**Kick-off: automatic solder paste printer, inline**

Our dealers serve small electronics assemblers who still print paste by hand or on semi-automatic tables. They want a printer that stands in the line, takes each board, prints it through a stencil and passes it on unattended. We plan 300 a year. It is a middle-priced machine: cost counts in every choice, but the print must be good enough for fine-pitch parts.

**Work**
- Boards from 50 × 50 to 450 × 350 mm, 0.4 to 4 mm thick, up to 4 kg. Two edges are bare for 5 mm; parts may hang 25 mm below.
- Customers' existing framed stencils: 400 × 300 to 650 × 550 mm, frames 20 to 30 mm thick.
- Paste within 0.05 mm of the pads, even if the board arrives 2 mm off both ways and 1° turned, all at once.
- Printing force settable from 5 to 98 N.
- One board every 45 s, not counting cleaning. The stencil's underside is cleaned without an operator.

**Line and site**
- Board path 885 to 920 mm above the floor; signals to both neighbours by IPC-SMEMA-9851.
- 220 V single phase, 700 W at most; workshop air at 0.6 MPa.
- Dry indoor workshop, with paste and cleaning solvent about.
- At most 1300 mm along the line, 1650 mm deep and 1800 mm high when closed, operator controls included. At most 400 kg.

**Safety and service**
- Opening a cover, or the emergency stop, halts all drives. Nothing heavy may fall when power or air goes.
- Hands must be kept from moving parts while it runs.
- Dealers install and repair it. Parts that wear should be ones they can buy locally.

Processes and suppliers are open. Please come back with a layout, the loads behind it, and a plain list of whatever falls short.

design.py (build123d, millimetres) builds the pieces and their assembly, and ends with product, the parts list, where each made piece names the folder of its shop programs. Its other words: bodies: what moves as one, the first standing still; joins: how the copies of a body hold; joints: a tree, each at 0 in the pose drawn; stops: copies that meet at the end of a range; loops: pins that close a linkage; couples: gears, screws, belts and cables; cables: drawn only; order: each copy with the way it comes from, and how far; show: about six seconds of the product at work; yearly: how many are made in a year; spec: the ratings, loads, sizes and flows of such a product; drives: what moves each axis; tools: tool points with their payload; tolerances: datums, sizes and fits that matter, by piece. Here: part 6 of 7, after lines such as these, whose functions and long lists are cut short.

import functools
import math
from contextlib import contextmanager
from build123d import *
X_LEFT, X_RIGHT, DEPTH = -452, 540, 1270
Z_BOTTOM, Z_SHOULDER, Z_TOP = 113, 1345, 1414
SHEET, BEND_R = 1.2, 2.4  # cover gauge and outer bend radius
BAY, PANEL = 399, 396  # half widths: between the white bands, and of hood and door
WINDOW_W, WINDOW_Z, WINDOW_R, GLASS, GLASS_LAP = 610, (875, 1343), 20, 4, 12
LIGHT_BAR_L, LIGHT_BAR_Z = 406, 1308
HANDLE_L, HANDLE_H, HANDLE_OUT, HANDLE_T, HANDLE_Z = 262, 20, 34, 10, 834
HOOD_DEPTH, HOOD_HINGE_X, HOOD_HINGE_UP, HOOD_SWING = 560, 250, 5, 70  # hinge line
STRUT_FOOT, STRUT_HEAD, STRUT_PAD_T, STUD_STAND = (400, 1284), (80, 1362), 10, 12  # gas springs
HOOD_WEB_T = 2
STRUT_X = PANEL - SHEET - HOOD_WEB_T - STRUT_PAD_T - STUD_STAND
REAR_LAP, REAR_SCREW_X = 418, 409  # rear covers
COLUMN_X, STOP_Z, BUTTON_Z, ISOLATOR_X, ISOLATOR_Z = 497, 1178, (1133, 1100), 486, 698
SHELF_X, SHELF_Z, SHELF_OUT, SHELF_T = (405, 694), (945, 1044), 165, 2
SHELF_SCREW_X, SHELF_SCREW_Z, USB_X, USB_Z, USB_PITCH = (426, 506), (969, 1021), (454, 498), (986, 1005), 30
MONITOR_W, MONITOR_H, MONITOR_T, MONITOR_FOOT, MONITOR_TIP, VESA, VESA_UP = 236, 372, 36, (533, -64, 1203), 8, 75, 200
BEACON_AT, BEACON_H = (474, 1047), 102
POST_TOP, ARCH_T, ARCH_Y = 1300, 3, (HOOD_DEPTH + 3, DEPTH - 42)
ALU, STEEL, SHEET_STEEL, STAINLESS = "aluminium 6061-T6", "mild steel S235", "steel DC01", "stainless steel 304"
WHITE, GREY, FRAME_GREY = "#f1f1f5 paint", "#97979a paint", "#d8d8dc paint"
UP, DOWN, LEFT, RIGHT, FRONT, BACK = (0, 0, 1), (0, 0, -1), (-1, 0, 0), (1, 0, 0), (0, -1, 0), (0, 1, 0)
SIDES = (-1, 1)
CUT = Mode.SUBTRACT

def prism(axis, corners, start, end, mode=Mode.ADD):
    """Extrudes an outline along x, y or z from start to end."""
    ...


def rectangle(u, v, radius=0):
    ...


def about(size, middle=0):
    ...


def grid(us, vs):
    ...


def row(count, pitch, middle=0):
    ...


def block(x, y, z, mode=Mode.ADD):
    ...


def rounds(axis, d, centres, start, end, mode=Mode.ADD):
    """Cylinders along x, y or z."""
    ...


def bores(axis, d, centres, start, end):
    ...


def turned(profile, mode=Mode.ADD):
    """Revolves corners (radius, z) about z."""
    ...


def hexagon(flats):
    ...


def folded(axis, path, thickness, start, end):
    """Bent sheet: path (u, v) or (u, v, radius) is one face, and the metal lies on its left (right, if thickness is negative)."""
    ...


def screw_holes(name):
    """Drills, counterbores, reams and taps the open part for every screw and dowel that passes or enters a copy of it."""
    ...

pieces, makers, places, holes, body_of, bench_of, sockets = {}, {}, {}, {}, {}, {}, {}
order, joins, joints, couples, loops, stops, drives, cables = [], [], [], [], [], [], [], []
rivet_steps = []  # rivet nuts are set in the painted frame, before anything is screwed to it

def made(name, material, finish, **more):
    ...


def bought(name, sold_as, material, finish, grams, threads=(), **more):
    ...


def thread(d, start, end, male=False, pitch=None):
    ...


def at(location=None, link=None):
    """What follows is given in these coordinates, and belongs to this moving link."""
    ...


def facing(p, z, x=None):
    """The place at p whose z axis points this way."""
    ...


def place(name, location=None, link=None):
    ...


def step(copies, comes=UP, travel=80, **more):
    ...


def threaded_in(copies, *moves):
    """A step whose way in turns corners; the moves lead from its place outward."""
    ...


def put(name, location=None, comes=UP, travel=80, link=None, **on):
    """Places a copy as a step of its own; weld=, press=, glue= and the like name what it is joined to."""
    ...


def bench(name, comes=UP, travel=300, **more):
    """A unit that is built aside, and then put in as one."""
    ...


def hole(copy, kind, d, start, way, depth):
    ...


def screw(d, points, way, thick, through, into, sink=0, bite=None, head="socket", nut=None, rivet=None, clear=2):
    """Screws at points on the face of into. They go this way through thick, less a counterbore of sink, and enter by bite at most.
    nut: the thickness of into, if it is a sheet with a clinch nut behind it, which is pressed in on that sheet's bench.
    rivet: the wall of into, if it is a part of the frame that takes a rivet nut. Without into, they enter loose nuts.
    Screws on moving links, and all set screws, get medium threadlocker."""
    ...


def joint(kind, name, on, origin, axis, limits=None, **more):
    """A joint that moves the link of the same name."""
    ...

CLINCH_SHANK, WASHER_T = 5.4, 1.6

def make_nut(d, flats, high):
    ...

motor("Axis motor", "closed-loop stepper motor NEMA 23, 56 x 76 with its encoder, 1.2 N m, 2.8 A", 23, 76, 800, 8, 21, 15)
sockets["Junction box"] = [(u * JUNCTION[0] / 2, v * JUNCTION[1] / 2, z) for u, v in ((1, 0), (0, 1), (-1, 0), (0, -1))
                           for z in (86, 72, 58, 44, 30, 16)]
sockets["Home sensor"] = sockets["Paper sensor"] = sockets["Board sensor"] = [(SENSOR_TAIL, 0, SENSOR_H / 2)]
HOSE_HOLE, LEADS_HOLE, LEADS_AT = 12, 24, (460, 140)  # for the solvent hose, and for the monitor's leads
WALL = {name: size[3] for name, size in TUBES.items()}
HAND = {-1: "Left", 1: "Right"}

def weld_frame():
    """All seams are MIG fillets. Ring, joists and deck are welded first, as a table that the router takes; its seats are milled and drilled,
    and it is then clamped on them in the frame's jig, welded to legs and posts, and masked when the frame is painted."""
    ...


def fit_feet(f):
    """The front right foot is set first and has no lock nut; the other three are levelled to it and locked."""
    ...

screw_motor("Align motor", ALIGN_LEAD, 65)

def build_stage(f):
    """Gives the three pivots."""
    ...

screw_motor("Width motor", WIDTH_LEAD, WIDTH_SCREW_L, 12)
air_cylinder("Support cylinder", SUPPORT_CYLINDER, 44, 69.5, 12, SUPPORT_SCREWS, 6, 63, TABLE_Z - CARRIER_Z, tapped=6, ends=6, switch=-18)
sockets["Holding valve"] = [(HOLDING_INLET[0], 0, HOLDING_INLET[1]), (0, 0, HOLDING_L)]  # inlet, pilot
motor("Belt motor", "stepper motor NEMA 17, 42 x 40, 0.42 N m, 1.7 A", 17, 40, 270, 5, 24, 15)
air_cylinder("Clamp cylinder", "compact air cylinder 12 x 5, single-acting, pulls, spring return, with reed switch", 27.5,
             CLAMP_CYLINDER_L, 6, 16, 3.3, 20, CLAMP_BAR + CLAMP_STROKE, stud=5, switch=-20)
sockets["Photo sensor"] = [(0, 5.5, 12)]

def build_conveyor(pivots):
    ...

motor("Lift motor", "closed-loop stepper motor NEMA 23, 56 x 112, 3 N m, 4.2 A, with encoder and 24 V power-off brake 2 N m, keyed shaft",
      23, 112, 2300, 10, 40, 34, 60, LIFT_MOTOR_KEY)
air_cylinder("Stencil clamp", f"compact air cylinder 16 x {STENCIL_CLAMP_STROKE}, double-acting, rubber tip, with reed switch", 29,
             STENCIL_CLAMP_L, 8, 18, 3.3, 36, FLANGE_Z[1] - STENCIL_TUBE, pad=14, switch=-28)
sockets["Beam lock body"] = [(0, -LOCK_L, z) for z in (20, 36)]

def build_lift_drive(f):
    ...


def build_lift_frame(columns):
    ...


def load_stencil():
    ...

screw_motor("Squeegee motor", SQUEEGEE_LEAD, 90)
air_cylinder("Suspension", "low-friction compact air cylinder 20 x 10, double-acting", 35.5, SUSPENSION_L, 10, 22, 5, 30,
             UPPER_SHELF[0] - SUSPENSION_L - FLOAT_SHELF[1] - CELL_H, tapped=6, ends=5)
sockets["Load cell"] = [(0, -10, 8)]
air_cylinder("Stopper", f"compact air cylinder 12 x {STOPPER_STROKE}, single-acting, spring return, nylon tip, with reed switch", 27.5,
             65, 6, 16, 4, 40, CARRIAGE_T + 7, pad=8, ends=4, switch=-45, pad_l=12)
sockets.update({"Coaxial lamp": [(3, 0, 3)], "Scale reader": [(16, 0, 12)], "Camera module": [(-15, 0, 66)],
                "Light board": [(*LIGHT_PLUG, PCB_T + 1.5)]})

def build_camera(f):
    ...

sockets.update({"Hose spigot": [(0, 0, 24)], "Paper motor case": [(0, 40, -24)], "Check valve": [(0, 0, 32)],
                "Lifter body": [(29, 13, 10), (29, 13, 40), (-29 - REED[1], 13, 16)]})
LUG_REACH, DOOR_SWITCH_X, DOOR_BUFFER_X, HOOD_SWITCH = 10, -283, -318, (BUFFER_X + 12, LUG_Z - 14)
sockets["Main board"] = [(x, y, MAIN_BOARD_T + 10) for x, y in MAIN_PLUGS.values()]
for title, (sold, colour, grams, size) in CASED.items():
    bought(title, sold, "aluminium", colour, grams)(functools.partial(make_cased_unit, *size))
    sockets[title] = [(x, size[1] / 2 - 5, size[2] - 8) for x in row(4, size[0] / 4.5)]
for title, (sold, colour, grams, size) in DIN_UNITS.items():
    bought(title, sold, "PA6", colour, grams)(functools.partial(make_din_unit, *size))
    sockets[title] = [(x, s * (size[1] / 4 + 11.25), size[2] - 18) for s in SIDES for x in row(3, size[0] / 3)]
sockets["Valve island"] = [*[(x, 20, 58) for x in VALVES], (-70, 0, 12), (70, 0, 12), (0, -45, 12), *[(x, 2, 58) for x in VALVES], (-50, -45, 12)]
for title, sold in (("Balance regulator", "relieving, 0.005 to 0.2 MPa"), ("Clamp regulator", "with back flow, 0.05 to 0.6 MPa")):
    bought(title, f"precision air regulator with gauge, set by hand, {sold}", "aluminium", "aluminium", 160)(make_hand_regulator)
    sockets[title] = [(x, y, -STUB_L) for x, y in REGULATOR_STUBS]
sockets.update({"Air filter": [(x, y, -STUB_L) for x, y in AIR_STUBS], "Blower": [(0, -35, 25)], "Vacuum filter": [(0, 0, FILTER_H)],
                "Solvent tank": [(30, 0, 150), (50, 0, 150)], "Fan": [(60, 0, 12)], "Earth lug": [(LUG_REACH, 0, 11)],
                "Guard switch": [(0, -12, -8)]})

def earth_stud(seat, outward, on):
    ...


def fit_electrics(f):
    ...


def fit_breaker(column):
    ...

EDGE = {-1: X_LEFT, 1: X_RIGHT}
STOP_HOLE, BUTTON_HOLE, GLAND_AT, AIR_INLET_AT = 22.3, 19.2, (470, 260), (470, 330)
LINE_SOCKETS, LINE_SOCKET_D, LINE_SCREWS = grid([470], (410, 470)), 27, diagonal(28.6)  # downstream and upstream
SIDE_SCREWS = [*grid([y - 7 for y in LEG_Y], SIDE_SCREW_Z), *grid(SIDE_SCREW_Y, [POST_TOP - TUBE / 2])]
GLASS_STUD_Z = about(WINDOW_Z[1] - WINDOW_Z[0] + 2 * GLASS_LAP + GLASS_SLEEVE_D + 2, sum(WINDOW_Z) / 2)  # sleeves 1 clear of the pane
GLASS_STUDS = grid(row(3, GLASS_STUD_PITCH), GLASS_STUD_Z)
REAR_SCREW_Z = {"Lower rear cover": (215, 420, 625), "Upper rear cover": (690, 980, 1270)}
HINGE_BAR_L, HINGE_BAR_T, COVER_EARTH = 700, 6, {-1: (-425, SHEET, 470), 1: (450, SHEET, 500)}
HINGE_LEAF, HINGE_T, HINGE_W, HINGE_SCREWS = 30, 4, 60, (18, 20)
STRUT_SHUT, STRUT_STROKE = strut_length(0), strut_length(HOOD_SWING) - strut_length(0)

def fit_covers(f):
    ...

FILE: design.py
def fit_hood(f, c):
    axis, under = (0, HOOD_DEPTH, Z_TOP + HOOD_HINGE_UP), Z_TOP - SHEET
    roof = put("Roof", travel=120)
    for arch, y in zip(f["arches"], ARCH_Y):
        screw(4, [(x, y + 20, under) for x in row(3, 330)], DOWN, SHEET, roof, arch, head="button", rivet=ARCH_T)
    with at(link="hood"), bench("hood", (0, -1, 0.2), 650):
        top = put("Hood top")
        front = put("Hood front", None, FRONT, weld=top)
        bar = put("Hinge bar", Pos(0, HOOD_DEPTH, under), DOWN, weld=top)
        pads = {}
        for s in SIDES:
            web = put("Hood web", Pos(s * (PANEL - SHEET - HOOD_WEB_T / 2), 0, 0), (-s, 0, 0), weld=[front, top])
            pads[s] = put("Strut pad", facing((s * (PANEL - SHEET - HOOD_WEB_T), *STRUT_HEAD), (-s, 0, 0), BACK), (-s, 0, 0), weld=web)
        for x, z in GLASS_STUDS:
            put("Weld stud", facing((x, SHEET, z), BACK), BACK, weld=front)
        for x, z in GLASS_STUDS:
            put("Window sleeve", facing((x, SHEET, z), BACK), BACK, 15)
        pane = put("Window", Pos(0, SHEET, 0), BACK, glue=front)
        for z in GLASS_STUD_Z:
            put("Window strip", Pos(0, SHEET + GLASS, z), BACK)
        step([place("Nylon-insert nut M4", facing((x, SHEET + GLASS + SHELF_T, z), BACK)) for x, z in GLASS_STUDS], BACK, 15)
        put("Light bar", Pos(0, SHEET + GLASS, LIGHT_BAR_Z), BACK, glue=pane)
        earth_stud((300, HOOD_DEPTH - 24, under - HINGE_BAR_T), DOWN, bar)
        put("Guard magnet", Pos(HOOD_SWITCH[0], SHEET, HOOD_SWITCH[1]), BACK, glue=front)
        handle = put("Handle", Pos(0, 0, HANDLE_Z), FRONT)
        screw(5, [(s * (HANDLE_L - HANDLE_T) / 2, 0, HANDLE_Z) for s in SIDES], FRONT, SHEET, front, handle)
    for s in SIDES:
        with at(Pos(axis) * Pos(s * HOOD_HINGE_X, 0, 0)):
            leaf, flap = place("Hood hinge leaf"), place("Hood hinge flap", link="hood")
            step([leaf, flap])
            for half, sheet, into, way in ((leaf, roof, f["arches"][0], 1), (flap, top, bar, -1)):
                screw(5, [(x, way * HINGE_SCREWS[1], -HOOD_HINGE_UP - SHEET) for x in about(2 * HINGE_SCREWS[0])],
                      DOWN, HINGE_T + SHEET, [half, sheet], into, bite=7, head="button",
                      rivet=ARCH_T if way > 0 else None)
    joint("hinge", "hood", "frame", axis, LEFT, (0, HOOD_SWING), holds_by=["Strut rod-1", "Strut tube-1"])
    stops.extend([{"joint": "hood", "at": 0, "between": [front, c["bumpers"][0]]},
                  {"joint": "hood", "at": HOOD_SWING, "between": ["Strut rod-1", "Strut tube-1"]}])  # the gas springs, fully out
    for s, hand in HAND.items():
        rod, barrel = f"{hand.lower()} strut rod", f"{hand.lower()} strut tube"
        foot, head = Vector(s * STRUT_X, *STRUT_FOOT), Vector(s * STRUT_X, *STRUT_HEAD)
        along, inward = (head - foot).normalized(), Vector(-s, 0, 0)
        for end, seat in ((foot, f["bosses"][s]), (head, pads[s])):
            hole(seat, "tap", 6, end - inward * STUD_STAND, inward * -1, 10)
        strut = [place("Strut stud", facing(foot - inward * STUD_STAND, inward)), place("Strut rod", facing(foot, inward, along), rod),
                 place("Strut tube", facing(head, inward, -along), barrel),
                 place("Strut stud", facing(head - inward * STUD_STAND, inward), "hood")]
        threaded_in(strut, inward * 75, (0, DEPTH, 0))  # from the back, over the print beam
        joint("hinge", rod, "frame", foot, RIGHT)
        joint("slide", barrel, rod, head, along, (-1, round(STRUT_STROKE, 2)))
        loops.append({"between": [barrel, "hood"], "at": list(head), "axis": list(RIGHT)})


def close_cabinet(f, c):
    for s in SIDES:
        x = EDGE[s] - s * SHEET
        panel = put("Side panel", Pos(min(x, EDGE[s]), 0, 0), (s, 0, 0))
        for into, points in ((f["posts"][s][0], SIDE_SCREWS[:3]), (f["posts"][s][1], SIDE_SCREWS[3:6]), (f["rails"][s], SIDE_SCREWS[6:])):
            screw(4, [(x, y, z) for y, z in points], (-s, 0, 0), SHEET, panel, into, head="button", rivet=WALL[into.rpartition("-")[0]])
    for s in SIDES:  # these clinch nuts wouldn't pass the posts, and are squeezed in on the machine
        for z in sum(REAR_SCREW_Z.values(), ()):
            nut = place("Clinch nut M4", facing((s * REAR_SCREW_X, DEPTH - SHEET, z), FRONT))
            threaded_in([nut], (0, -4, 0), (-s * 17, 0, 0), (0, 40, 0))
            joins.append([nut, c["bands"][s][1], "press"])
            hole(c["bands"][s][1], "plain", CLINCH_SHANK, Vector(s * REAR_SCREW_X, DEPTH, z), Vector(FRONT), SHEET)
    for name, heights in REAR_SCREW_Z.items():
        cover = put(name, Pos(0, DEPTH, 0), BACK)
        for s in SIDES:
            screw(4, [(s * REAR_SCREW_X, DEPTH, z) for z in heights], FRONT, SHEET, cover, None, head="button")


# ================================================================ console
SHELF_W, SHELF_MID, SHELF_H = SHELF_X[1] - SHELF_X[0], sum(SHELF_X) / 2, SHELF_Z[1] - SHELF_Z[0]
MONITOR_PLACE = Pos(MONITOR_FOOT) * Rot(MONITOR_TIP, 0, 0)
RIB_T, BRACKET_SCREWS = 6, grid((492, 524), (60, 105))


@made("Mouse shelf", SHEET_STEEL, WHITE)
def make_mouse_shelf():
    with BuildPart() as shelf:
        folded("x", [(0, SHELF_H), (0, 0, 2 * SHELF_T), (10 - SHELF_OUT, 0, 2 * SHELF_T), (-SHELF_OUT, 10)], -SHELF_T, *about(SHELF_W))
        prism("y", rectangle(about(92, sum(USB_X) / 2 - SHELF_MID), about(40, sum(USB_Z) / 2 - SHELF_Z[0]), 6), -SHELF_T, 0, CUT)
        screw_holes("Mouse shelf")
    return shelf.part


@made("Keyboard tray", SHEET_STEEL, WHITE)
def make_keyboard_tray():
    with BuildPart() as shelf:
        folded("x", [(-SHELF_T, -SHELF_T), (10 - SHELF_OUT, -SHELF_T, 2 * SHELF_T), (-SHELF_OUT, 8)], -SHELF_T, *about(SHELF_W))
    return shelf.part


def hollow_gusset(leg, thickness):
    with BuildPart() as gusset:
        prism("x", [(0, 3), (-3, 0), (-leg, 0), (-leg, 3), (-9, 9, 0.7 * leg), (-3, leg), (0, leg)], *about(thickness))
    return gusset.part


@made("Shelf gusset", SHEET_STEEL, WHITE)
def make_shelf_gusset():
    return hollow_gusset(48, SHELF_T)


@made("Tray rib", STEEL, WHITE)
def make_tray_rib():
    return hollow_gusset(22, RIB_T)


@made("Monitor bracket", SHEET_STEEL, GREY)
def make_monitor_bracket():  # VESA 75
    top = (MONITOR_PLACE * Pos(0, MONITOR_T, VESA_UP + VESA / 2 + 10)).position
    knee = top.Y + (top.Z - Z_SHOULDER) * math.tan(math.radians(MONITOR_TIP))
    with BuildPart() as bracket:
        folded("x", [(120, 0), (knee, 0, 2 * ARCH_T), (top.Y, top.Z - Z_SHOULDER)], -ARCH_T, *about(VESA + 25))
        prism("z", [(5, 130), (5, 20, 10), (VESA, -30), (VESA, 130)], 0, ARCH_T, CUT)
        screw_holes("Monitor bracket")
    return bracket.part


MONITOR = "monitor 15.6 inch, 12 V 10 W, VESA 75"
VESA_HOLES = grid(about(VESA), about(VESA, VESA_UP))
SCREEN = (about(194, -8), about(344, MONITOR_H / 2))


@bought("Monitor", MONITOR, "ABS", "#0b0b0d plastic", 1300, [thread(4, (x, MONITOR_T, z), (x, MONITOR_T - 8, z)) for x, z in VESA_HOLES])
def make_monitor():
    with BuildPart() as monitor:
        prism("y", rectangle(about(MONITOR_W), (0, MONITOR_H), 8), 0, 14)
        chamfer(monitor.edges().group_by(Axis.Y)[0], 1.5)
        prism("y", rectangle(about(MONITOR_W - 8), (6, VESA_UP + 55), 8), 14, MONITOR_T)
        prism("y", rectangle((-MONITOR_W / 2 - 8, 0), (6, 230), 6), 24, MONITOR_T)  # the lip of its back cover, with two screw heads
        rounds("y", 5, grid([-MONITOR_W / 2 - 4], (16, 50)), 22.5, 24)
        bores("x", 4, grid([7], row(3, 100, MONITOR_H / 2)), MONITOR_W / 2 - 2, MONITOR_W / 2)  # the screws in its edge
        prism("y", rectangle(*[(a - 1.2, b + 1.2) for a, b in SCREEN]), 0, 1.5, CUT)
        for z in row(5, 15, MONITOR_H - 75):  # its keys
            block(about(4, MONITOR_W / 2 - 8), (-0.5, 0), about(9, z))
        bores("y", 4, VESA_HOLES, MONITOR_T - 8, MONITOR_T)
    return monitor.part


@bought("Screen", MONITOR, "glass", "#f4f4f6 plastic", 450)
def make_screen():
    with BuildPart() as screen:
        prism("y", rectangle(*SCREEN), 0.5, 1.5)
    return screen.part


@bought("Keyboard", "compact wireless keyboard, 78 keys", "ABS", "#77777c plastic", 330)
def make_keyboard():
    slope, deep = 13, 125
    with BuildPart() as keyboard:
        prism("x", [(0, 0), (deep, 0), (deep, 9 + deep * math.tan(math.radians(slope)), 2), (0, 9, 2)], *about(280))
        with Locations(Pos(0, 0, 9) * Rot(slope, 0, 0)):
            with Locations(*[(x, y, 1) for x, y in grid(row(14, 19.4), row(5, 19.4, 73))],
                           *[(x, 14, 1) for x in row(14, 19.4) if abs(x + 9.7) > 45]):
                Box(16, 16, 4)
            with Locations((-9.7, 14, 1)):
                Box(93.6, 16, 4)
    return keyboard.part


@bought("Mouse", "wireless mouse", "ABS", "#6d6d72 plastic", 70)
def make_mouse():
    with BuildPart() as mouse:
        for z, wide, long in ((0, 30, 50), (10, 31, 52), (22, 26, 44), (30, 16, 27), (33, 5, 9)):
            with BuildSketch(Plane.XY.offset(z)):
                Ellipse(wide, long)
        loft()
        rounds("x", 16, [(26, 25)], -3, 3)
    return mouse.part


def make_operator(barrel, profile):
    """The front of a panel control: z = 0 is the panel's face, and a threaded barrel goes through it."""
    with BuildPart() as operator:
        turned([(0, -14), (barrel / 2, -14), (barrel / 2, 0), *profile])
    return operator.part


def make_contact_block(barrel, size):
    with BuildPart() as contacts:
        prism("z", rectangle(about(size[0]), about(size[1]), 3), -size[2], 0)
        bores("z", barrel, [(0, 0)], -14, 0)
    return contacts.part


def barrel_thread(d, male):
    return [thread(d, (0, 0, 0), (0, 0, -14), male, 1)]


STOP = "emergency stop button 22 mm, twist release"
ISOLATOR = "rotary isolator 25 A, padlockable"
BEACON = "three-colour beacon 24 V 3 W, with buzzer"
bought("Stop collar", STOP, "PA6", "#f2d21a plastic", 15,
       barrel_thread(22, True))(lambda: make_operator(22, [(23, 0), (23, 3), (20, 12, 2), (0, 12)]))
bought("Stop contacts", "contact block 2 NC, 10 A", "PA6", "black plastic", 35,
       barrel_thread(22, False))(lambda: make_contact_block(22, (30, 40, 42)))
bought("Push button", "steel push button 19 mm, 24 V", STAINLESS, "stainless steel", 20, barrel_thread(19, True))(
    lambda: make_operator(19, [(11, 0), (11, 1), (9.5, 2.5), (8, 2.5), (8, 1.2), (7.5, 1.2), (7.5, 2.5), (0, 2.5)]))
bought("Button contacts", "contact block 2 NO, 3 A", "PA6", "blue plastic", 10,
       barrel_thread(19, False))(lambda: make_contact_block(19, (24, 24, 30)))
bought("Isolator contacts", "switch body 2 pole, 25 A 250 V", "PA6", "black plastic", 110,
       barrel_thread(22, False))(lambda: make_contact_block(22, (46, 46, 42)))
bought("Beacon base", BEACON, "ABS", "white plastic", 50, barrel_thread(22, True))(lambda: make_operator(22, [(25, 0), (25, 22), (0, 22)]))
bought("Panel nut", "panel nut M22 x 1", "brass", "nickel", 8, [thread(22, (0, 0, 0), (0, 0, 4), False, 1)])(lambda: make_nut(22, 27, 4))


def make_bulkhead(bore, flats, high):
    with BuildPart() as fitting:
        turned([(0, -14), (11, -14), (11, 0), (flats / 2 - 2, 0), (flats / 2 - 2, high, 4), (0, high)])
        prism("z", hexagon(flats), 0, 5)
        bores("z", bore, [(0, 0)], -14, high)
    return fitting.part


bought("Mains gland", "cable gland M22 x 1 with strain relief, for 9 mm cord", "PA6", "black plastic",
       12, barrel_thread(22, True))(lambda: make_bulkhead(9, 27, 26))
bought("Air inlet", "push-in bulkhead union 8 mm, M22 x 1", "brass", "nickel", 45,
       barrel_thread(22, True))(lambda: make_bulkhead(8, 25, 16))


@bought("Stop mushroom", STOP, "PA6", "#e8403c plastic", 12)
def make_stop_mushroom():
    with BuildPart() as mushroom:
        turned([(0, 12), (10, 12), (10, 20), (17, 21), (17, 31, 3), (11, 33), (11, 32.4), (9, 32.4), (9, 33.3), (0, 34)])
    return mushroom.part


@bought("Isolator plate", ISOLATOR, "PA6", "#f7b916 plastic", 30, barrel_thread(22, True))
def make_isolator_plate():
    with BuildPart() as plate:
        prism("z", rectangle(about(65), about(65), 4), 0, 8)
        turned([(0, -14), (11, -14), (11, 0), (32, 0), (32, 18), (30, 18), (30, 8), (0, 8)])
    return plate.part


@bought("Isolator knob", ISOLATOR, "PA6", "#d3120c plastic", 25)
def make_isolator_knob():
    with BuildPart() as knob:
        turned([(0, 8), (29.5, 8), (29.5, 22), (26, 22), (24, 17), (0, 17)])
        prism("z", [(-4.5, -33, 2), (4.5, -33, 2), (7.5, 0), (5, 25, 3), (-5, 25, 3), (-7.5, 0)], 18.5, 36)
        block(about(8), about(44), (17, 19))
        bores("z", 5, [(0, 0)], 33, 36)
    return knob.part


@bought("Beacon lens", BEACON, "PC", "#e9e9ee plastic", 60)
def make_beacon_lens():
    with BuildPart() as lens:
        turned([(0, 22), (24, 22), (24, BEACON_H - 24), (25, BEACON_H - 24), (25, BEACON_H, 3), (0, BEACON_H)])
    return lens.part


@bought("Line socket", "14-pin circular flange socket, shell 17, IPC-SMEMA-9851, with threaded inserts", "PA6", "black plastic", 22,
        [thread(3, (x, y, 0), (x, y, -5)) for x, y in LINE_SCREWS])
def make_line_socket():
    with BuildPart() as socket:
        prism("z", rectangle(about(36.5), about(36.5), 3), -5, 0)
        rounds("z", LINE_SOCKET_D, [(0, 0)], -18, 12)
        bores("z", LINE_SOCKET_D - 5, [(0, 0)], 2, 12)
        bores("z", 3, LINE_SCREWS, -5, 0)
    return socket.part


@bought("USB socket", "USB A panel socket with lead", "PVC", "#55555a plastic", 18,
        [thread(3, (x, 0, 0), (x, 8, 0)) for x in about(USB_PITCH)])
def make_usb_socket():
    with BuildPart() as socket:
        prism("y", rectangle(about(USB_PITCH + 8), about(11), 4), 0, 9)
        block(about(19), (9, 30), about(11))
        block(about(12.5), (0, 9), about(5.1), CUT)  # USB type A
        block(about(11), (1, 9), (0.3, 2))
        bores("y", 3, grid(about(USB_PITCH), [0]), 0, 8)
    return socket.part


sockets.update({"Stop contacts": [(0, 0, -42)], "Button contacts": [(0, 0, -30)], "Isolator contacts": [(0, y, -21) for y in about(46)],
                "Beacon base": [(0, 0, -14)], "USB socket": [(0, 30, 0)], "Line socket": [(0, 0, -18)],
                "Monitor": [(-73, MONITOR_T, 170)], "Mains gland": [(0, 0, -14)], "Air inlet": [(0, 0, -14)],
                "Light bar": [(LIGHT_BAR_L / 2 + 7, 5, 0)]})


def control(front, contacts, x, z):
    with at(facing((x, 0, z), FRONT, RIGHT)):
        step([place(name) for name in front], UP, 30)
        return put(contacts, Pos(0, 0, -SHEET), DOWN, 25)


def fit_controls(column, rear):
    control(["Stop collar", "Stop mushroom"], "Stop contacts", COLUMN_X, STOP_Z)
    control(["Isolator plate", "Isolator knob"], "Isolator contacts", ISOLATOR_X, ISOLATOR_Z)
    for z in BUTTON_Z:
        control(["Push button"], "Button contacts", COLUMN_X, z)
    for x, z in grid(USB_X, USB_Z):
        socket = put("USB socket", Pos(x, SHEET, z), BACK, 30)
        screw(3, [(u, SHEET, z) for u in about(USB_PITCH, x)], BACK, SHEET, column, socket, head="button")
    with at(Pos(*BEACON_AT, Z_SHOULDER)):
        step([place("Beacon base"), place("Beacon lens")], UP, 30)
        put("Panel nut", Pos(0, 0, -SHEET - 4), DOWN, 20)
    for name, (x, z) in (("Mains gland", GLAND_AT), ("Air inlet", AIR_INLET_AT)):
        with at(facing((x, DEPTH, z), BACK)):
            put(name)
            put("Panel nut", Pos(0, 0, -SHEET - 4), DOWN, 20)
    for x, z in LINE_SOCKETS:
        with at(facing((x, DEPTH - SHEET, z), BACK, RIGHT)):
            screw(3, [(u, v, 0) for u, v in LINE_SCREWS], DOWN, SHEET, rear, put("Line socket", None, DOWN, 20), bite=5, head="button")


def fit_console(c):
    column = c["bands"][1][0]
    fit_breaker(column)
    with at(Pos(SHELF_MID, 0, SHELF_Z[0])), bench("shelf", FRONT):
        shelf = put("Mouse shelf")
        for s in SIDES:
            put("Shelf gusset", Pos(s * (SHELF_W / 2 - 5), -SHELF_T, SHELF_T), (s, 0, 0), weld=shelf)
        top = put("Keyboard tray", Pos(0, 0, SHELF_H), weld=shelf)
        put("Tray rib", Pos(0, -SHELF_T, SHELF_H - SHELF_T) * Rot(0, 180, 0), FRONT, 200, weld=[shelf, top])
    screw(4, [(x, 0, z) for x, z in grid(SHELF_SCREW_X, SHELF_SCREW_Z)], BACK, SHELF_T, shelf, column, head="button", nut=SHEET)
    put("Keyboard", Pos(SHELF_MID, 16 - SHELF_OUT, SHELF_Z[1]), UP, 25, rests=top)
    put("Mouse", Pos(612, -70, SHELF_Z[0] + SHELF_T), (0, -1, 0.3), 160, rests=shelf)
    put(f"Grommet {LEADS_HOLE}", Pos(*LEADS_AT, Z_SHOULDER - SHEET), travel=15, snap=column)
    bracket = put("Monitor bracket", Pos(MONITOR_FOOT[0], 0, Z_SHOULDER))
    screw(4, [(x, y, Z_SHOULDER) for x, y in BRACKET_SCREWS], DOWN, ARCH_T, bracket, column, head="button", nut=SHEET)
    with at(MONITOR_PLACE):
        monitor = place("Monitor")
        step([monitor, place("Screen")], FRONT)
        screw(4, [(x, MONITOR_T, z) for x, z in VESA_HOLES], FRONT, ARCH_T, bracket, monitor, bite=7, head="button")


# ================================================================ cables and hoses
MAINS, POWER, MOTOR, SIGNAL, EARTH = "black rubber", "#b02020 plastic", "#202024 plastic", "#77777c plastic", "#8fb81e plastic"
HOSE, CLEAR_HOSE, VACUUM, CHAIN = "#2f7fe0 plastic", "#dcdcdc plastic", "#4a4a4e plastic", "black plastic"
BEND, FLEXING_BEND = 3.2, 4  # bend radii, in diameters


def plug(copy, k=0):
    """Where the k-th socket of a copy lies."""
    return tuple((places[copy] * Pos(sockets[copy.rpartition("-")[0]][k])).position)


def cable(d, finish, *runs, bend=BEND):
    """A run is a link and the corners along which the cable is tied to it. From one run to the next it hangs in a free loop."""
    through = []
    for link, *corners in runs:
        points = [Vector(c) for c in corners]
        marks = [(points[0], (points[1] - points[0]).normalized())]
        for before, here, after in zip(points, points[1:], points[2:]):
            back, on = (here - before).normalized(), (after - here).normalized()
            reach = bend * d * math.tan(math.acos(back.dot(on)) / 2)
            marks += [(here - back * reach, back), (here + on * reach, on)]
        marks.append((points[-1], (points[-1] - points[-2]).normalized()))
        marks = [mark for mark, following in zip(marks, marks[1:]) if (mark[0] - following[0]).length > 2] + marks[-1:]
        through += [[link, [round(v, 2) for v in p], [round(v, 4) for v in way]] for p, way in marks]
    cables.append({"d": d, "finish": finish, "through": through})


# ================================================================ the machine, in the order of assembly
frame = weld_frame()
painted = len(order)
fit_feet(frame)
columns = build_lift_drive(frame)
fit_electrics(frame)
build_conveyor(build_stage(frame))
build_camera(frame)
build_lift_frame(columns)
load_stencil()
cabinet = fit_covers(frame)
fit_console(cabinet)
fit_hood(frame, cabinet)
close_cabinet(frame, cabinet)
order[painted:painted] = rivet_steps

# Chains and slack loops carry the motor, sensor and air lines of all that lies beyond; each is drawn as one round strand
# Where two hoses or leads meet at one port or terminal, they share a tee or twin ferrule that is not drawn
cable(20, CHAIN, ("frame", plug("Junction box-5", 11), (497, 650, 952)), ("camera y", (497, 1040, 1079), plug("Junction box-7", 6)))
cable(8, CHAIN, ("camera y", plug("Junction box-7", 17), (468, 984, 1009), (442, 984, 997), (405, 984, 997), (405, 1084, 997),
       (-130, 1084, 997)),
      ("camera x", (-175, 990, 998), (-122, 990, 998), plug("Junction box-6", 6)))
cable(14, CHAIN, ("frame", plug("Junction box-3", 17), (-408, 70, 830)),
      ("stencil lift", (-424, 190, 970), (-424, 180, 1047), plug("Junction box-8", 18)), bend=FLEXING_BEND)
cable(14, CHAIN, ("stencil lift", plug("Junction box-8", 22), (-412, 180, 1103), (-412, 240, 1103), (-392, 400, 1153), (-392, 620, 1153)),
      ("print stroke", (-392, 520, 1247), (-392, 459, 1247), plug("Junction box-9", 15)))
cable(10, CHAIN, ("frame", plug("Junction box-1"), (260, 680, 506), (205, 860, 506), (205, 980, 506), (205, 980, 640)),
      ("platform", (205, 900, 763), plug("Junction box-4", 6)))
# Mains: gland, isolator, breaker, filter, terminals; two contactors in series feed the motor supply. Frame, side covers, door and hood are earthed.
cable(9, MAINS, ("frame", plug("Mains gland-1"), (470, 1224, 260), (400, 1224, 260), (400, 1224, 528), (400, 22, 528), (486, 22, 528),
       plug("Isolator contacts-1")))
cable(7, MAINS, ("frame", plug("Isolator contacts-1", 1), (486, 22, 780), (532, 22, 780), (532, 22, 844), (446, 22, 844), (446, 80, 844),
       (446, 80, 798), plug("Breaker-1")))
cable(7, MAINS, ("frame", plug("Breaker-1", 3), (508, 84, 798), (508, 84, 604), (508, 36, 604), (-200, 36, 604), (-200, 36, 525),
       plug("Mains filter-1", 4)))
cable(5, MAINS, ("frame", plug("Mains filter-1", 1), (-200, 32, 465), (-94, 32, 465), plug("Terminal strip-1")))

cable(5, MAINS, ("frame", plug("Terminal strip-1", 1), (-73, 44, 465), (50, 44, 465), (50, 44, 276), plug("Control supply-1")))
cable(5, MAINS, ("frame", plug("Terminal strip-1", 4), (-73, 44, 525), (64, 44, 525), plug("Computer supply-1", 3)))
cable(5, MAINS, ("frame", plug("Terminal strip-1", 3), (-94, 32, 524), (-168, 32, 524), plug("Contactor-1", 3)))
cable(5, MAINS, ("frame", plug("Contactor-1"), (-168, 24, 464), (-168, 24, 524), (-32, 24, 524), plug("Contactor-2", 3)))
cable(5, MAINS, ("frame", plug("Contactor-2"), (-32, 32, 464), (-194, 32, 464), (-194, 32, 276), plug("Motor supply-1")))
cable(3, EARTH, ("frame", plug("Terminal strip-1", 5), (-52, 20, 523), (-290, 20, 523), (-290, 20, 557), plug("Earth lug-1")))
cable(3, EARTH, ("frame", plug("Terminal strip-1", 5), (-52, 36, 523), (-52, 36, 548), (-425, 36, 548), (-425, 36, 480), plug("Earth lug-2")))
cable(3, EARTH, ("frame", plug("Terminal strip-1", 2), (-52, 56, 465), (-52, 56, 532), (-52, 32, 532), (450, 32, 532), (450, 32, 510),
       plug("Earth lug-3")))
cable(3, EARTH, ("frame", plug("Terminal strip-1", 2), (-52, 32, 465), (60, 32, 465), (60, 32, 500), (380, 32, 500)),
      ("door", (350, 30, 570), (300, 30, 570), plug("Earth lug-4")))
cable(3, EARTH, ("frame", plug("Terminal strip-1", 5), (-52, 36, 523), (-52, 36, 584), (404, 36, 584), (404, 36, 1332), (404, 556, 1332),
       (404, 556, 1308), (332, 556, 1308), (332, 556, 1350), (332, 604, 1350), (300, 604, 1350), (300, 590, 1350)),
      ("hood", (290, 536, 1387), plug("Earth lug-5")))
# 48 V to the four large drivers; 24 V to the main board, and through both contactors to its drivers and to the fuses.
cable(4, POWER, ("frame", plug("Motor supply-1", 1), (-146, 32, 276), (-225, 32, 276), (-225, 32, 321), plug("Stepper driver-1")))
cable(4, POWER, ("frame", plug("Motor supply-1", 1), (-146, 76, 276), (-183, 76, 276), (-183, 32, 276), (-183, 32, 321),
       plug("Stepper driver-2")))
cable(4, POWER, ("frame", plug("Motor supply-1", 2), (-98, 28, 276), (-98, 28, 321), (-141, 28, 321), plug("Stepper driver-3")))
cable(4, POWER, ("frame", plug("Motor supply-1", 2), (-99, 36, 276), (-99, 36, 321), plug("Stepper driver-4")))
cable(4, POWER, ("frame", plug("Control supply-1", 1), (98, 72, 276), (98, 72, 244), (-19, 72, 244), (-19, 72, 305), plug("Main board-1")))
cable(4, POWER, ("frame", plug("Control supply-1", 2), (146, 72, 276), (-60, 72, 276), (-60, 72, 420), (-153, 72, 420), (-153, 20, 420),
       (-153, 20, 524), plug("Contactor-1", 4)))
cable(4, POWER, ("frame", plug("Contactor-1", 1), (-153, 24, 464), (-153, 24, 524), (-17, 24, 524), plug("Contactor-2", 4)))
cable(4, POWER, ("frame", plug("Contactor-2", 1), (-17, 36, 464), (-64, 36, 464), (-64, 36, 305), (-37, 36, 305), plug("Main board-1", 1)))
cable(4, POWER, ("frame", plug("Contactor-2", 1), (-17, 36, 464), (16, 36, 464), (16, 36, 523), plug("Fuse terminals-1", 4)))
cable(5, POWER, ("frame", plug("Fuse terminals-1"), (10, 48, 465), (170, 48, 465), (170, 756, 465), (170, 756, 149), plug("Blower-1")))
cable(4, POWER, ("frame", plug("Fuse terminals-1"), (10, 64, 465), (10, 64, 303), (80, 64, 303), plug("Main board-1", 7)))
cable(3, POWER, ("frame", plug("Fuse terminals-1", 1), (16, 12, 465), (-225, 12, 465), (-225, 12, 365), plug("Stepper driver-1", 2)))
cable(3, POWER, ("frame", plug("Stepper driver-1", 2), (-225, 16, 365), (-200, 16, 436), (-200, 704, 436), (0, 704, 436), (0, 704, 322),
       plug("Lift motor case-1")))
cable(3, POWER, ("frame", plug("Fuse terminals-1", 1), (16, 48, 465), (124, 48, 465), (124, 965, 465), (9, 965, 465), plug("Solvent pump-1", 2)))
cable(3, POWER, ("frame", plug("Fuse terminals-1", 1), (16, 48, 465), (124, 48, 465), (124, 188, 465), (124, 188, 393), (90, 188, 393),
       plug("Air filter-1", 3)))
cable(3, POWER, ("frame", plug("Fuse terminals-1", 2), (22, 36, 465), (22, 36, 612), (420, 36, 612), (420, 36, 980), (420, 60, 980),
       (497, 60, 980), plug("Junction box-5", 21)))
# The stop circuit: the relay feeds both coils, and resets by the lower button through both mirror contacts.
cable(4, SIGNAL, ("frame", plug("Main board-1", 8), (112, 84, 303), (112, 84, 432), (-117, 84, 432), (-117, 24, 432), (-117, 24, 463),
       plug("Safety relay-1", 1)))
cable(3, SIGNAL, ("frame", plug("Safety relay-1", 3), (-124, 16, 524), (-164, 16, 524), (-164, 40, 524), (-138, 40, 524),
       plug("Contactor-1", 5)))
cable(3, SIGNAL, ("frame", plug("Contactor-1", 2), (-138, 32, 464), (-2, 32, 464), plug("Contactor-2", 2)))
cable(3, SIGNAL, ("frame", plug("Contactor-2", 5), (-2, 24, 524), (-2, 24, 463), (-124, 24, 463), plug("Safety relay-1")))
cable(3, SIGNAL, ("frame", plug("Safety relay-1"), (-124, 16, 463), (-124, 16, 596), (-124, 40, 596), (412, 40, 596), (412, 40, 1100),
       (412, 64, 1100), (497, 64, 1100), plug("Button contacts-2")))
cable(4, SIGNAL, ("frame", plug("Safety relay-1", 4), (-117, 24, 525), (-117, 24, 612), (-117, 60, 612), (416, 60, 612), (416, 28, 612),
       (416, 28, 1178), (416, 60, 1178), (497, 60, 1178), plug("Stop contacts-1")))
cable(4, SIGNAL, ("frame", plug("Safety relay-1", 5), (-110, 24, 525), (-110, 24, 604), (-110, 68, 604), (377, 68, 604), (377, 36, 604),
       plug("Guard switch-1")))
cable(4, SIGNAL, ("frame", plug("Safety relay-1", 2), (-110, 24, 463), (-110, 24, 412), (-110, 68, 412), (-244, 68, 412), (-244, 36, 412),
       (-244, 36, 276), (-283, 36, 276), plug("Guard switch-2")))
cable(3, SIGNAL, ("frame", plug("Main board-1", 6), (50, 84, 303), (50, 84, 280), (-56, 84, 280), (-56, 84, 387), (-56, 32, 387),
       (-225, 32, 387), plug("Stepper driver-1", 3)))
cable(3, SIGNAL, ("frame", plug("Main board-1", 6), (50, 88, 303), (50, 88, 328), (-56, 88, 328), (-56, 36, 328), (-183, 36, 328),
       (-183, 36, 387), plug("Stepper driver-2", 3)))
cable(3, SIGNAL, ("frame", plug("Main board-1", 6), (50, 88, 303), (50, 88, 280), (-60, 88, 280), (-60, 88, 387), (-60, 28, 387),
       (-141, 28, 387), plug("Stepper driver-3", 3)))
cable(3, SIGNAL, ("frame", plug("Main board-1", 6), (50, 84, 303), (-60, 84, 303), (-60, 36, 303), (-60, 36, 387), (-99, 36, 387),
       plug("Stepper driver-4", 3)))
# Computer and console. The computer takes 12 V; its lead to the main board carries the serial pair and ground, and no 5 V.
cable(4, POWER, ("frame", plug("Computer supply-1"), (64, 52, 463), (64, 52, 329), (184, 52, 329), plug("Computer-1")))
cable(4, SIGNAL, ("frame", plug("Main board-1", 9), (140, 84, 303), (140, 84, 276), (184, 84, 276), (184, 84, 329), plug("Computer-1")))
cable(4, POWER, ("frame", plug("Computer supply-1", 2), (99, 36, 463), (420, 36, 463), (420, 36, 1276), (460, 36, 1276), (460, 140, 1276),
       (460, 140, 1376), plug("Monitor-1")))
cable(5, SIGNAL, ("frame", plug("Computer-1", 3), (184, 80, 391), (144, 80, 391), (144, 80, 532), (144, 36, 532), (400, 36, 532),
       (400, 36, 1324), (400, 140, 1324), (460, 140, 1324), (460, 140, 1376), (500, 140, 1376), (500, -32, 1376), (460, -32, 1376),
       plug("Monitor-1")))
cable(3.5, SIGNAL, ("frame", plug("Computer-1", 1), (184, 76, 350), (248, 76, 350), (248, 108, 350), (248, 108, 528), (408, 108, 528),
       (408, 8, 528), (408, 8, 986), (408, 48, 986), (454, 48, 986), plug("USB socket-1")))
cable(3.5, SIGNAL, ("frame", plug("Computer-1", 1), (184, 80, 350), (184, 80, 388), (324, 80, 388), (324, 36, 388), (392, 36, 388),
       (392, 36, 868), (392, 68, 868), (392, 68, 924), (454, 68, 924), (454, 68, 1005), plug("USB socket-2")))
cable(3.5, SIGNAL, ("frame", plug("Computer-1", 1), (184, 72, 350), (184, 72, 412), (184, 108, 412), (236, 108, 412), (236, 108, 536),
       (532, 108, 536), (532, 108, 986), (498, 108, 986), plug("USB socket-3")))
cable(3.5, SIGNAL, ("frame", plug("Computer-1", 1), (184, 68, 350), (328, 68, 350), (328, 32, 350), (412, 32, 350), (412, 32, 532),
       (532, 32, 532), (532, 32, 968), (498, 32, 968), (498, 64, 968), (498, 64, 1005), plug("USB socket-4")))
cable(7, SIGNAL, ("frame", plug("Main board-1", 8), (112, 76, 303), (320, 76, 303), (320, 28, 303), (320, 28, 620), (320, 84, 620),
       (455, 84, 620), (455, 84, 860), (455, 140, 860), plug("Junction box-2", 12)))
cable(3, SIGNAL, ("frame", plug("Junction box-2", 3), (455, 98, 944), (497, 98, 944), (497, 44, 944), (497, 44, 1133),
       plug("Button contacts-1")))
cable(3, SIGNAL, ("frame", plug("Junction box-2", 4), (455, 84, 944), (497, 84, 944), (497, 84, 1100), plug("Button contacts-2")))
cable(4, SIGNAL, ("frame", plug("Junction box-2", 7), (532, 126, 900), (532, 126, 1240), (532, 1047, 1240), (504, 1047, 1240), (504, 1047, 1312),
       (474, 1047, 1312), plug("Beacon base-1")))
cable(4, SIGNAL, ("frame", plug("Junction box-2", 2), (455, 112, 944), (504, 112, 944), (504, 112, 1256), (504, 576, 1256), (504, 576, 1290),
       (332, 576, 1290), (332, 576, 1356), (270, 576, 1356), (270, 562, 1356)),
      ("hood", (270, 490, 1400), (270, 10, 1400), (270, 10, 1308), plug("Light bar-1")))
cable(3, SIGNAL, ("frame", plug("Junction box-2", 14), (455, 112, 868), (455, 36, 868), (384, 36, 868), (384, 36, 417), (324, 36, 417),
       (324, 98, 417), plug("Home sensor-1")))
cable(3, SIGNAL, ("frame", plug("Main board-1", 8), (112, 80, 303), (88, 80, 303), (88, 104, 303), (88, 104, 432), (-120, 104, 432),
       (-120, 136, 432), (-120, 136, 608), (-312, 136, 608), (-312, 1020, 608), (-372, 1020, 608), (-372, 1020, 884), (-348, 1020, 884),
       (-348, 1020, 933), (-372, 1020, 933), plug("Home sensor-6")))
# Looms from the electrical plate to the junction boxes, and the fixed motors.
cable(7, MOTOR, ("frame", plug("Stepper driver-1", 1), (-225, 28, 343), (-320, 28, 343), (-320, 100, 343), (-320, 100, 172), (-320, 564, 172),
       (-320, 564, 224), (-52, 564, 224), (-52, 716, 224), (0, 716, 224), (0, 716, 322), plug("Lift motor case-1")))
cable(7, MOTOR, ("frame", plug("Stepper driver-2", 1), (-183, 24, 343), (-183, 24, 612), (-183, 92, 612), (424, 92, 612), (424, 1224, 612),
       (504, 1224, 612), (504, 1224, 910), plug("Axis motor case-1")))
cable(7, MOTOR, ("frame", plug("Stepper driver-3", 1), (-141, 24, 343), (-141, 24, 612), (-141, 72, 612), (436, 72, 612), (436, 72, 928),
       (436, 170, 928), (436, 170, 1022), plug("Junction box-5", 12)))
cable(7, MOTOR, ("frame", plug("Stepper driver-4", 1), (-99, 28, 343), (-224, 28, 343), (-224, 28, 612), (-224, 92, 612), (-372, 92, 612),
       (-372, 92, 900), (-372, 140, 900), plug("Junction box-3", 6)))
cable(8, MOTOR, ("frame", plug("Main board-1", 2), (-15, 72, 417), (260, 72, 417), (260, 72, 506), plug("Junction box-1", 12)))
cable(8, MOTOR, ("frame", plug("Main board-1", 3), (55, 72, 417), (260, 72, 417), (260, 140, 417), (260, 140, 584), (260, 400, 584),
       (260, 400, 520), plug("Junction box-1", 13)))
cable(7, MOTOR, ("frame", plug("Main board-1", 4), (120, 36, 417), (120, 36, 652), (-372, 36, 652), (-372, 36, 852), (-372, 112, 852),
       (-372, 112, 900), plug("Junction box-3", 8)))
cable(7, SIGNAL, ("frame", plug("Main board-1", 5), (15, 36, 303), (15, 36, 616), (412, 36, 616), (412, 36, 1008), (412, 170, 1008),
       plug("Junction box-5", 13)))
cable(5, SIGNAL, ("frame", plug("Computer-1", 2), (184, 80, 370), (136, 80, 370), (136, 80, 520), (136, 36, 520), (136, 36, 564), (416, 36, 564),
       (416, 36, 932), (460, 36, 932), (460, 128, 932), (460, 128, 994), (460, 170, 994), plug("Junction box-5", 14)))
cable(5, SIGNAL, ("frame", plug("Computer-1", 2), (184, 80, 370), (128, 80, 370), (128, 80, 456), (128, 140, 456), (128, 140, 616),
       (128, 100, 616), (328, 100, 616), (328, 100, 740), (428, 100, 740), (428, 100, 966), (497, 100, 966), plug("Junction box-5", 22)))
cable(3, POWER, ("frame", plug("Computer supply-1", 1), (82, 36, 463), (412, 36, 463), (412, 36, 980), (412, 170, 980),
       plug("Junction box-5", 15)))
cable(6, SIGNAL, ("frame", plug("Main board-1", 7), (80, 76, 303), (80, 76, 464), (136, 76, 464), (136, 135, 464), (136, 135, 316),
       (55, 135, 316), plug("Valve island-1", 8)))
cable(3, SIGNAL, ("frame", plug("Valve island-1", 8), (55, 135, 324), (-12, 135, 324), (-12, 135, 284), (-12, 212, 284), (-12, 212, 310),
       (13, 212, 310), plug("Pressure regulator-1", 3)))
cable(4, POWER, ("frame", plug("Valve island-1", 8), (55, 135, 324), (88, 135, 324), (88, 135, 140), (88, 564, 140), (88, 564, 220),
       (88, 764, 220), (88, 764, 140), (48, 764, 140), (48, 965, 140), (48, 965, 180), (-9, 965, 180), plug("Solvent pump-1", 1)))
cable(4, POWER, ("frame", plug("Valve island-1", 8), (55, 135, 324), (-8, 135, 324), (-8, 135, 136), (76, 135, 136), (76, 330, 136),
       plug("Fan-1")))
cable(3, POWER, ("frame", plug("Valve island-1", 8), (55, 135, 316), (80, 135, 316), (80, 135, 160), (36, 135, 160), (36, 564, 160),
       (36, 564, 224), (36, 704, 224), (36, 704, 322), (0, 704, 322), plug("Lift motor case-1")))
# The signal module reads the drivers' alarms, the cylinders' switches, the board at its stop and the air, and talks to both neighbours in the line.
for number in range(1, 5):
    source, target = Vector(plug(f"Stepper driver-{number}", 2)), Vector(plug("Signal module-1", 1))
    cable(2.5, SIGNAL, ("frame", source, (source.X, 20, source.Z), (target.X, 20, source.Z), (target.X, 20, target.Z), target))
cable(3, POWER, ("frame", plug("Control supply-1", 3), (194, 44, 276), (194, 44, 463), (31, 44, 463), plug("Signal module-1")))
cable(3.5, SIGNAL, ("frame", plug("Signal module-1", 2), (49, 40, 463), (49, 40, 350), (184, 40, 350), plug("Computer-1", 1)))
cable(4, SIGNAL, ("frame", plug("Signal module-1", 3), (31, 32, 525), (-408, 32, 525), (-408, 32, 932), (-408, 112, 932),
       plug("Junction box-3", 2)))
cable(4, SIGNAL, ("frame", plug("Signal module-1", 4), (40, 40, 525), (260, 40, 525), (260, 472, 525), (260, 472, 576),
       plug("Junction box-1", 17)))
cable(4, SIGNAL, ("frame", plug("Signal module-1", 5), (49, 36, 525), (420, 36, 525), (420, 36, 1008), (420, 64, 1008), (497, 64, 1008),
       plug("Junction box-5", 19)))
cable(3, SIGNAL, ("frame", plug("Signal module-1", 1), (40, 44, 463), (124, 44, 463), (124, 188, 463), (124, 188, 393), (90, 188, 393),
       plug("Air filter-1", 3)))
cable(5, SIGNAL, ("frame", plug("Signal module-1", 1), (40, 28, 463), (40, 28, 528), (392, 28, 528), (392, 1228, 528), (392, 1228, 410),
       (470, 1228, 410), plug("Line socket-1")))
cable(5, SIGNAL, ("frame", plug("Signal module-1", 1), (40, 28, 463), (40, 28, 528), (396, 28, 528), (396, 1228, 528), (396, 1228, 470),
       (470, 1228, 470), plug("Line socket-2")))
# Stage and platform.
cable(4, MOTOR, ("frame", plug("Junction box-1", 18), (232, 605, 506), (232, 605, 584), (-48, 605, 584), (-48, 704, 584), (-48, 704, 635),
       (-82, 704, 635), plug("Align motor case-1")))
cable(4, MOTOR, ("frame", plug("Junction box-1", 19), (232, 605, 520), (232, 572, 520), (232, 572, 584), (-60, 572, 584), (-60, 508, 584),
       (-60, 508, 635), (-60, 476, 635), (-192, 476, 635), (-192, 524, 635), plug("Align motor case-2")))
cable(4, MOTOR, ("frame", plug("Junction box-1", 20), (232, 605, 534), (232, 636, 534), (232, 636, 584), (64, 636, 584), (64, 704, 584),
       (64, 704, 635), (64, 736, 635), (192, 736, 635), (192, 686, 635), plug("Align motor case-3")))
cable(3, SIGNAL, ("frame", plug("Junction box-1", 21), (224, 605, 548), (224, 605, 580), (224, 508, 580), (-48, 508, 580), (-48, 508, 640),
       (-48, 581, 640), (-48, 581, 616), plug("Home sensor-2")))
cable(3, SIGNAL, ("frame", plug("Junction box-1", 22), (172, 605, 562), (172, 605, 592), (-52, 605, 592), (-52, 508, 592), (-52, 508, 640),
       (-52, 556, 640), (-78, 556, 640), (-78, 556, 616), plug("Home sensor-3")))
cable(3, SIGNAL, ("frame", plug("Junction box-1", 23), (236, 605, 576), (236, 704, 576), (56, 704, 576), (56, 704, 640), (56, 652, 640),
       (78, 652, 640), (78, 652, 616), plug("Home sensor-4")))
cable(4, MOTOR, ("platform", plug("Junction box-4", 9), (205, 898, 721), (205, 898, 688), (270, 898, 688), plug("Width motor case-1")))
cable(3, SIGNAL, ("platform", plug("Junction box-4", 5), (244, 850, 693), (244, 812, 693), (220, 812, 693), (220, 812, 716), (220, 836, 716),
       (244, 836, 716), (244, 836, 680), plug("Home sensor-5")))
cable(4, MOTOR, ("platform", plug("Junction box-4", 11), (205, 880, 693), (308, 880, 693), (308, 384, 693), (308, 384, 756), (420, 384, 756),
       plug("Belt motor case-1")))
cable(3, SIGNAL, ("platform", plug("Junction box-4", 17), (-228, 850, 693), (-228, 432, 693), (-304, 432, 693), (-304, 432, 825),
       (-304, 464, 825), (-418, 464, 825), plug("Photo sensor-1")))
cable(3, SIGNAL, ("platform", plug("Junction box-4", 10), (205, 876, 707), (228, 876, 707), (228, 432, 707), (296, 432, 707), (296, 432, 825),
       (388, 432, 825), (388, 464, 825), (506, 464, 825), plug("Photo sensor-2")))
cable(4, MOTOR, ("platform", plug("Junction box-4", 8), (205, 930, 735), (340, 930, 735)), ("width", (420, 676, 740), plug("Belt motor case-2")))
cable(4, HOSE, ("platform", plug("Junction box-4", 12), (172, 850, 763), (172, 850, 688), (172, 816, 688), (-40, 816, 688), (-40, 860, 688),
       (-40, 860, 790)),
      ("side clamp", (-40, 700, 858), (-40, 664, 858), plug("Clamp cylinder body-1")))
cable(6, HOSE, ("platform", plug("Junction box-4", 16), (152, 850, 707), (152, 800, 707), (152, 800, 644), (152, 724, 644), (152, 724, 690),
       (152, 640, 690), (-50, 640, 690)),
      ("thickness", (-50, 575, 698.5), plug("Holding valve-1")))
cable(4, HOSE, ("thickness", plug("Support cylinder body-1"), (0, 532, 756), (0, 532, 698.5), plug("Holding valve-1", 1)))
cable(6, HOSE, ("platform", plug("Junction box-4", 15), (144, 850, 721), (144, 800, 721), (144, 800, 668), (144, 656, 668), (-60, 656, 668),
       (-60, 656, 715), (-60, 530, 715)),
      ("thickness", (0, 577, 756), plug("Support cylinder body-1")))
cable(2.5, SIGNAL, ("platform", plug("Junction box-4", 14), (168, 850, 735), (168, 850, 764), (0, 850, 764), (0, 850, 744), (0, 690, 744)),
      ("thickness", (0, 650, 744), plug("Support cylinder body-1", 2)))
cable(2.5, SIGNAL, ("platform", plug("Junction box-4", 13), (168, 850, 749), (168, 832, 749), (40, 832, 749), (40, 860, 749), (40, 860, 790)),
      ("side clamp", (40, 700, 858), (40, 678, 858), plug("Clamp cylinder body-1", 2)))
# Camera beam and carriage.
cable(6, MOTOR, ("camera y", plug("Junction box-7", 16), (456, 984, 1023), (456, 1112, 1023), (456, 1112, 972), (366, 1112, 972),
       (366, 1112, 880), (366, 1060, 880), plug("Axis motor case-2")))
cable(3, SIGNAL, ("camera y", plug("Junction box-7", 15), (468, 984, 1037), (468, 956, 1037), (468, 956, 964), (368, 956, 964), (368, 956, 940),
       (368, 1022, 940), (200, 1022, 940), (200, 1022, 964), plug("Home sensor-7")))
cable(3, SIGNAL, ("camera y", plug("Junction box-7", 14), (464, 984, 1051), (464, 956, 1051), (464, 956, 976), (260, 956, 976), (260, 956, 1000),
       (260, 1020, 1000), (-324, 1020, 1000), (-324, 1104, 1000), (-324, 1104, 964), (-426, 1104, 964), (-426, 1104, 932),
       plug("Scale reader-2")))
cable(4, HOSE, ("camera y", plug("Junction box-7", 10), (497, 1108, 1023), (497, 1108, 980), (236, 1108, 980), (236, 1108, 950),
       plug("Lifter body-2")))
cable(4, HOSE, ("camera y", plug("Lifter body-2"), (248, 1108, 950), (248, 1108, 996), (-144, 1108, 996), (-144, 1108, 950),
       plug("Lifter body-1")))
cable(4, HOSE, ("camera y", plug("Junction box-7", 9), (497, 1012, 1037), (497, 1012, 1000), (384, 1012, 1000), (384, 1108, 1000),
       (384, 1108, 948), (260, 1108, 948), (260, 1108, 980), plug("Lifter body-2", 1)))
cable(4, HOSE, ("camera y", plug("Lifter body-2", 1), (252, 1108, 980), (252, 1108, 948), (280, 1116, 948), (280, 1116, 994), (-100, 1116, 994),
       (-128, 1108, 980), plug("Lifter body-1", 1)))
cable(2.5, SIGNAL, ("camera y", plug("Junction box-7", 7), (497, 1108, 1065), (497, 1108, 994), (148, 1108, 994), (148, 1108, 956),
       plug("Lifter body-2", 2)))
cable(3, SIGNAL, ("camera y", plug("Junction box-7", 13), (468, 984, 1065), (468, 984, 1012), (468, 1104, 1012), (468, 1104, 988),
       (264, 1104, 988), (240, 1100, 994), (140, 1100, 994), (110, 1108, 980), (90, 1108, 980)),
      ("wiper lift", (40, 1108, 940), (40, 1108, 913.5), (40, 1132, 913.5), plug("Paper sensor-1")))
cable(4, MOTOR, ("camera y", plug("Junction box-7", 11), (497, 1104, 1009), (444, 1104, 1009), (444, 1104, 948), (408, 1104, 948),
       (408, 1104, 978), (305, 1104, 978), (305, 1150, 984)),
      ("wiper lift", (274, 1226, 978), plug("Paper motor case-1")))
cable(4, CLEAR_HOSE, ("camera y", plug("Junction box-7", 8), (497, 1104, 1051), (497, 1104, 985), (340, 1104, 985)),
      ("wiper lift", (305, 1144, 976), (305, 1170, 976), plug("Check valve-1")))
cable(3, SIGNAL, ("camera x", plug("Junction box-6", 20), (-122, 912, 970), (-82, 912, 970), (-82, 912, 949), plug("Camera module-1")))
cable(3, SIGNAL, ("camera x", plug("Junction box-6", 21), (-122, 912, 956), (-122, 912, 924), (82, 912, 924), (82, 912, 949),
       plug("Camera module-2")))
cable(2, SIGNAL, ("camera x", plug("Junction box-6"), (-100, 942, 998), (-100, 942, 972), (-100, 928, 972), (-100, 928, 989), (-100, 954, 989),
       plug("Light board-1")))
cable(2, SIGNAL, ("camera x", plug("Junction box-6", 23), (-122, 908, 928), (-122, 908, 898.9), (-60, 908, 898.9), (-60, 926, 898.9),
       plug("Light board-2")))
cable(2, SIGNAL, ("camera x", plug("Junction box-6", 5), (-76, 942, 928), (-76, 971, 928), (-76, 971, 898), (30, 971, 898), (30, 971, 958),
       plug("Scale reader-1")))
for lamp, outlet in (("Coaxial lamp-1", 22), ("Coaxial lamp-2", 18)):
    for core, colour in zip(SIDES, (MOTOR, POWER)):  # its two flying leads
        source, target = Vector(plug("Junction box-6", outlet)) + (core, 0, core), Vector(plug(lamp)) + (0, 0, core)
        cable(1.5, colour, ("camera x", source, (source.X, 912, source.Z), (core - 100, 912, source.Z), (core - 100, 912, target.Z), target))
cable(2, SIGNAL, ("camera x", plug("Junction box-6", 4), (-98, 942, 942), (-98, 964, 942), (-98, 964, 898), (66, 964, 898), (66, 940, 898),
       plug("Board sensor-1")))
cable(2, SIGNAL, ("camera x", plug("Junction box-6", 1), (-98, 942, 984), (-98, 942, 957), (-98, 912, 957), (132, 912, 957), (132, 964, 957),
       (114, 964, 957), plug("Stopper body-1", 2)))
cable(3, HOSE, ("camera x", plug("Junction box-6", 19), (-122, 916, 984), (-122, 916, 960), (-36, 916, 960), (-36, 916, 996), (36, 916, 996),
       (36, 916, 971), (114, 916, 971), plug("Stopper body-1", 1)))
# Lift frame and print head.
cable(6, MOTOR, ("stencil lift", plug("Junction box-8", 11), (-312, 180, 1117), (-312, 292, 1117), (388, 292, 1117), (388, 948, 1117),
       (455, 948, 1117), (455, 948, 1163), (455, 1002, 1163), plug("Axis motor case-3")))
cable(3, SIGNAL, ("stencil lift", plug("Junction box-8", 10), (-324, 180, 1103), (-324, 204, 1103), (-396, 204, 1103), (-396, 204, 1186),
       (-396, 308, 1186), (-374, 308, 1186), plug("Home sensor-8")))
cable(4, HOSE, ("stencil lift", plug("Junction box-8", 5), (-350, 296, 1117), (-316, 296, 1117), (-316, 296, 1156), (-316, 350, 1156),
       (-270, 350, 1156), (-270, 350, 1140)),
      ("left stencil beam", (-319, 416, 1110), (-319, 416, 1085), plug("Beam lock body-1")))
cable(4, HOSE, ("left stencil beam", plug("Beam lock body-1"), (-319, 396, 1085), (-288, 396, 1085), (-288, 748, 1085), (-319, 748, 1085),
       plug("Beam lock body-2")))
cable(4, HOSE, ("stencil lift", plug("Junction box-8", 4), (-350, 296, 1103), (-262, 296, 1103), (-262, 296, 1156), (-262, 350, 1156),
       (-262, 350, 1140)),
      ("left stencil beam", (-319, 424, 1110), (-319, 424, 1092), (-319, 456, 1092), (-319, 456, 1132), (-319, 396, 1132), (-319, 396, 1101),
       plug("Beam lock body-1", 1)))
cable(4, HOSE, ("left stencil beam", plug("Beam lock body-1", 1), (-319, 396, 1101), (-352, 396, 1101), (-352, 396, 1068), (-352, 812, 1068),
       (-352, 812, 1101), (-319, 812, 1101), plug("Beam lock body-2", 1)))
cable(4, HOSE, ("stencil lift", plug("Junction box-8", 3), (-350, 296, 1089), (-254, 296, 1089), (-254, 296, 1156), (-254, 350, 1156),
       (-254, 350, 1140)),
      ("left stencil beam", (-319, 432, 1110), (-319, 432, 1071), (-360, 432, 1071), (-360, 485, 1071), plug("Stencil clamp body-2")))
cable(4, HOSE, ("left stencil beam", plug("Stencil clamp body-2"), (-344, 485, 1071), (-344, 725, 1071), plug("Stencil clamp body-1")))
cable(4, HOSE, ("stencil lift", plug("Junction box-8", 2), (-350, 288, 1075), (-246, 288, 1075), (-246, 288, 1156), (-246, 350, 1156),
       (-246, 350, 1140)),
      ("left stencil beam", (-319, 440, 1110), (-319, 440, 1072), (-352, 440, 1072), (-352, 440, 1109), (-352, 485, 1109),
       plug("Stencil clamp body-2", 1)))
cable(4, HOSE, ("left stencil beam", plug("Stencil clamp body-2", 1), (-344, 485, 1109), (-344, 725, 1109), plug("Stencil clamp body-1", 1)))
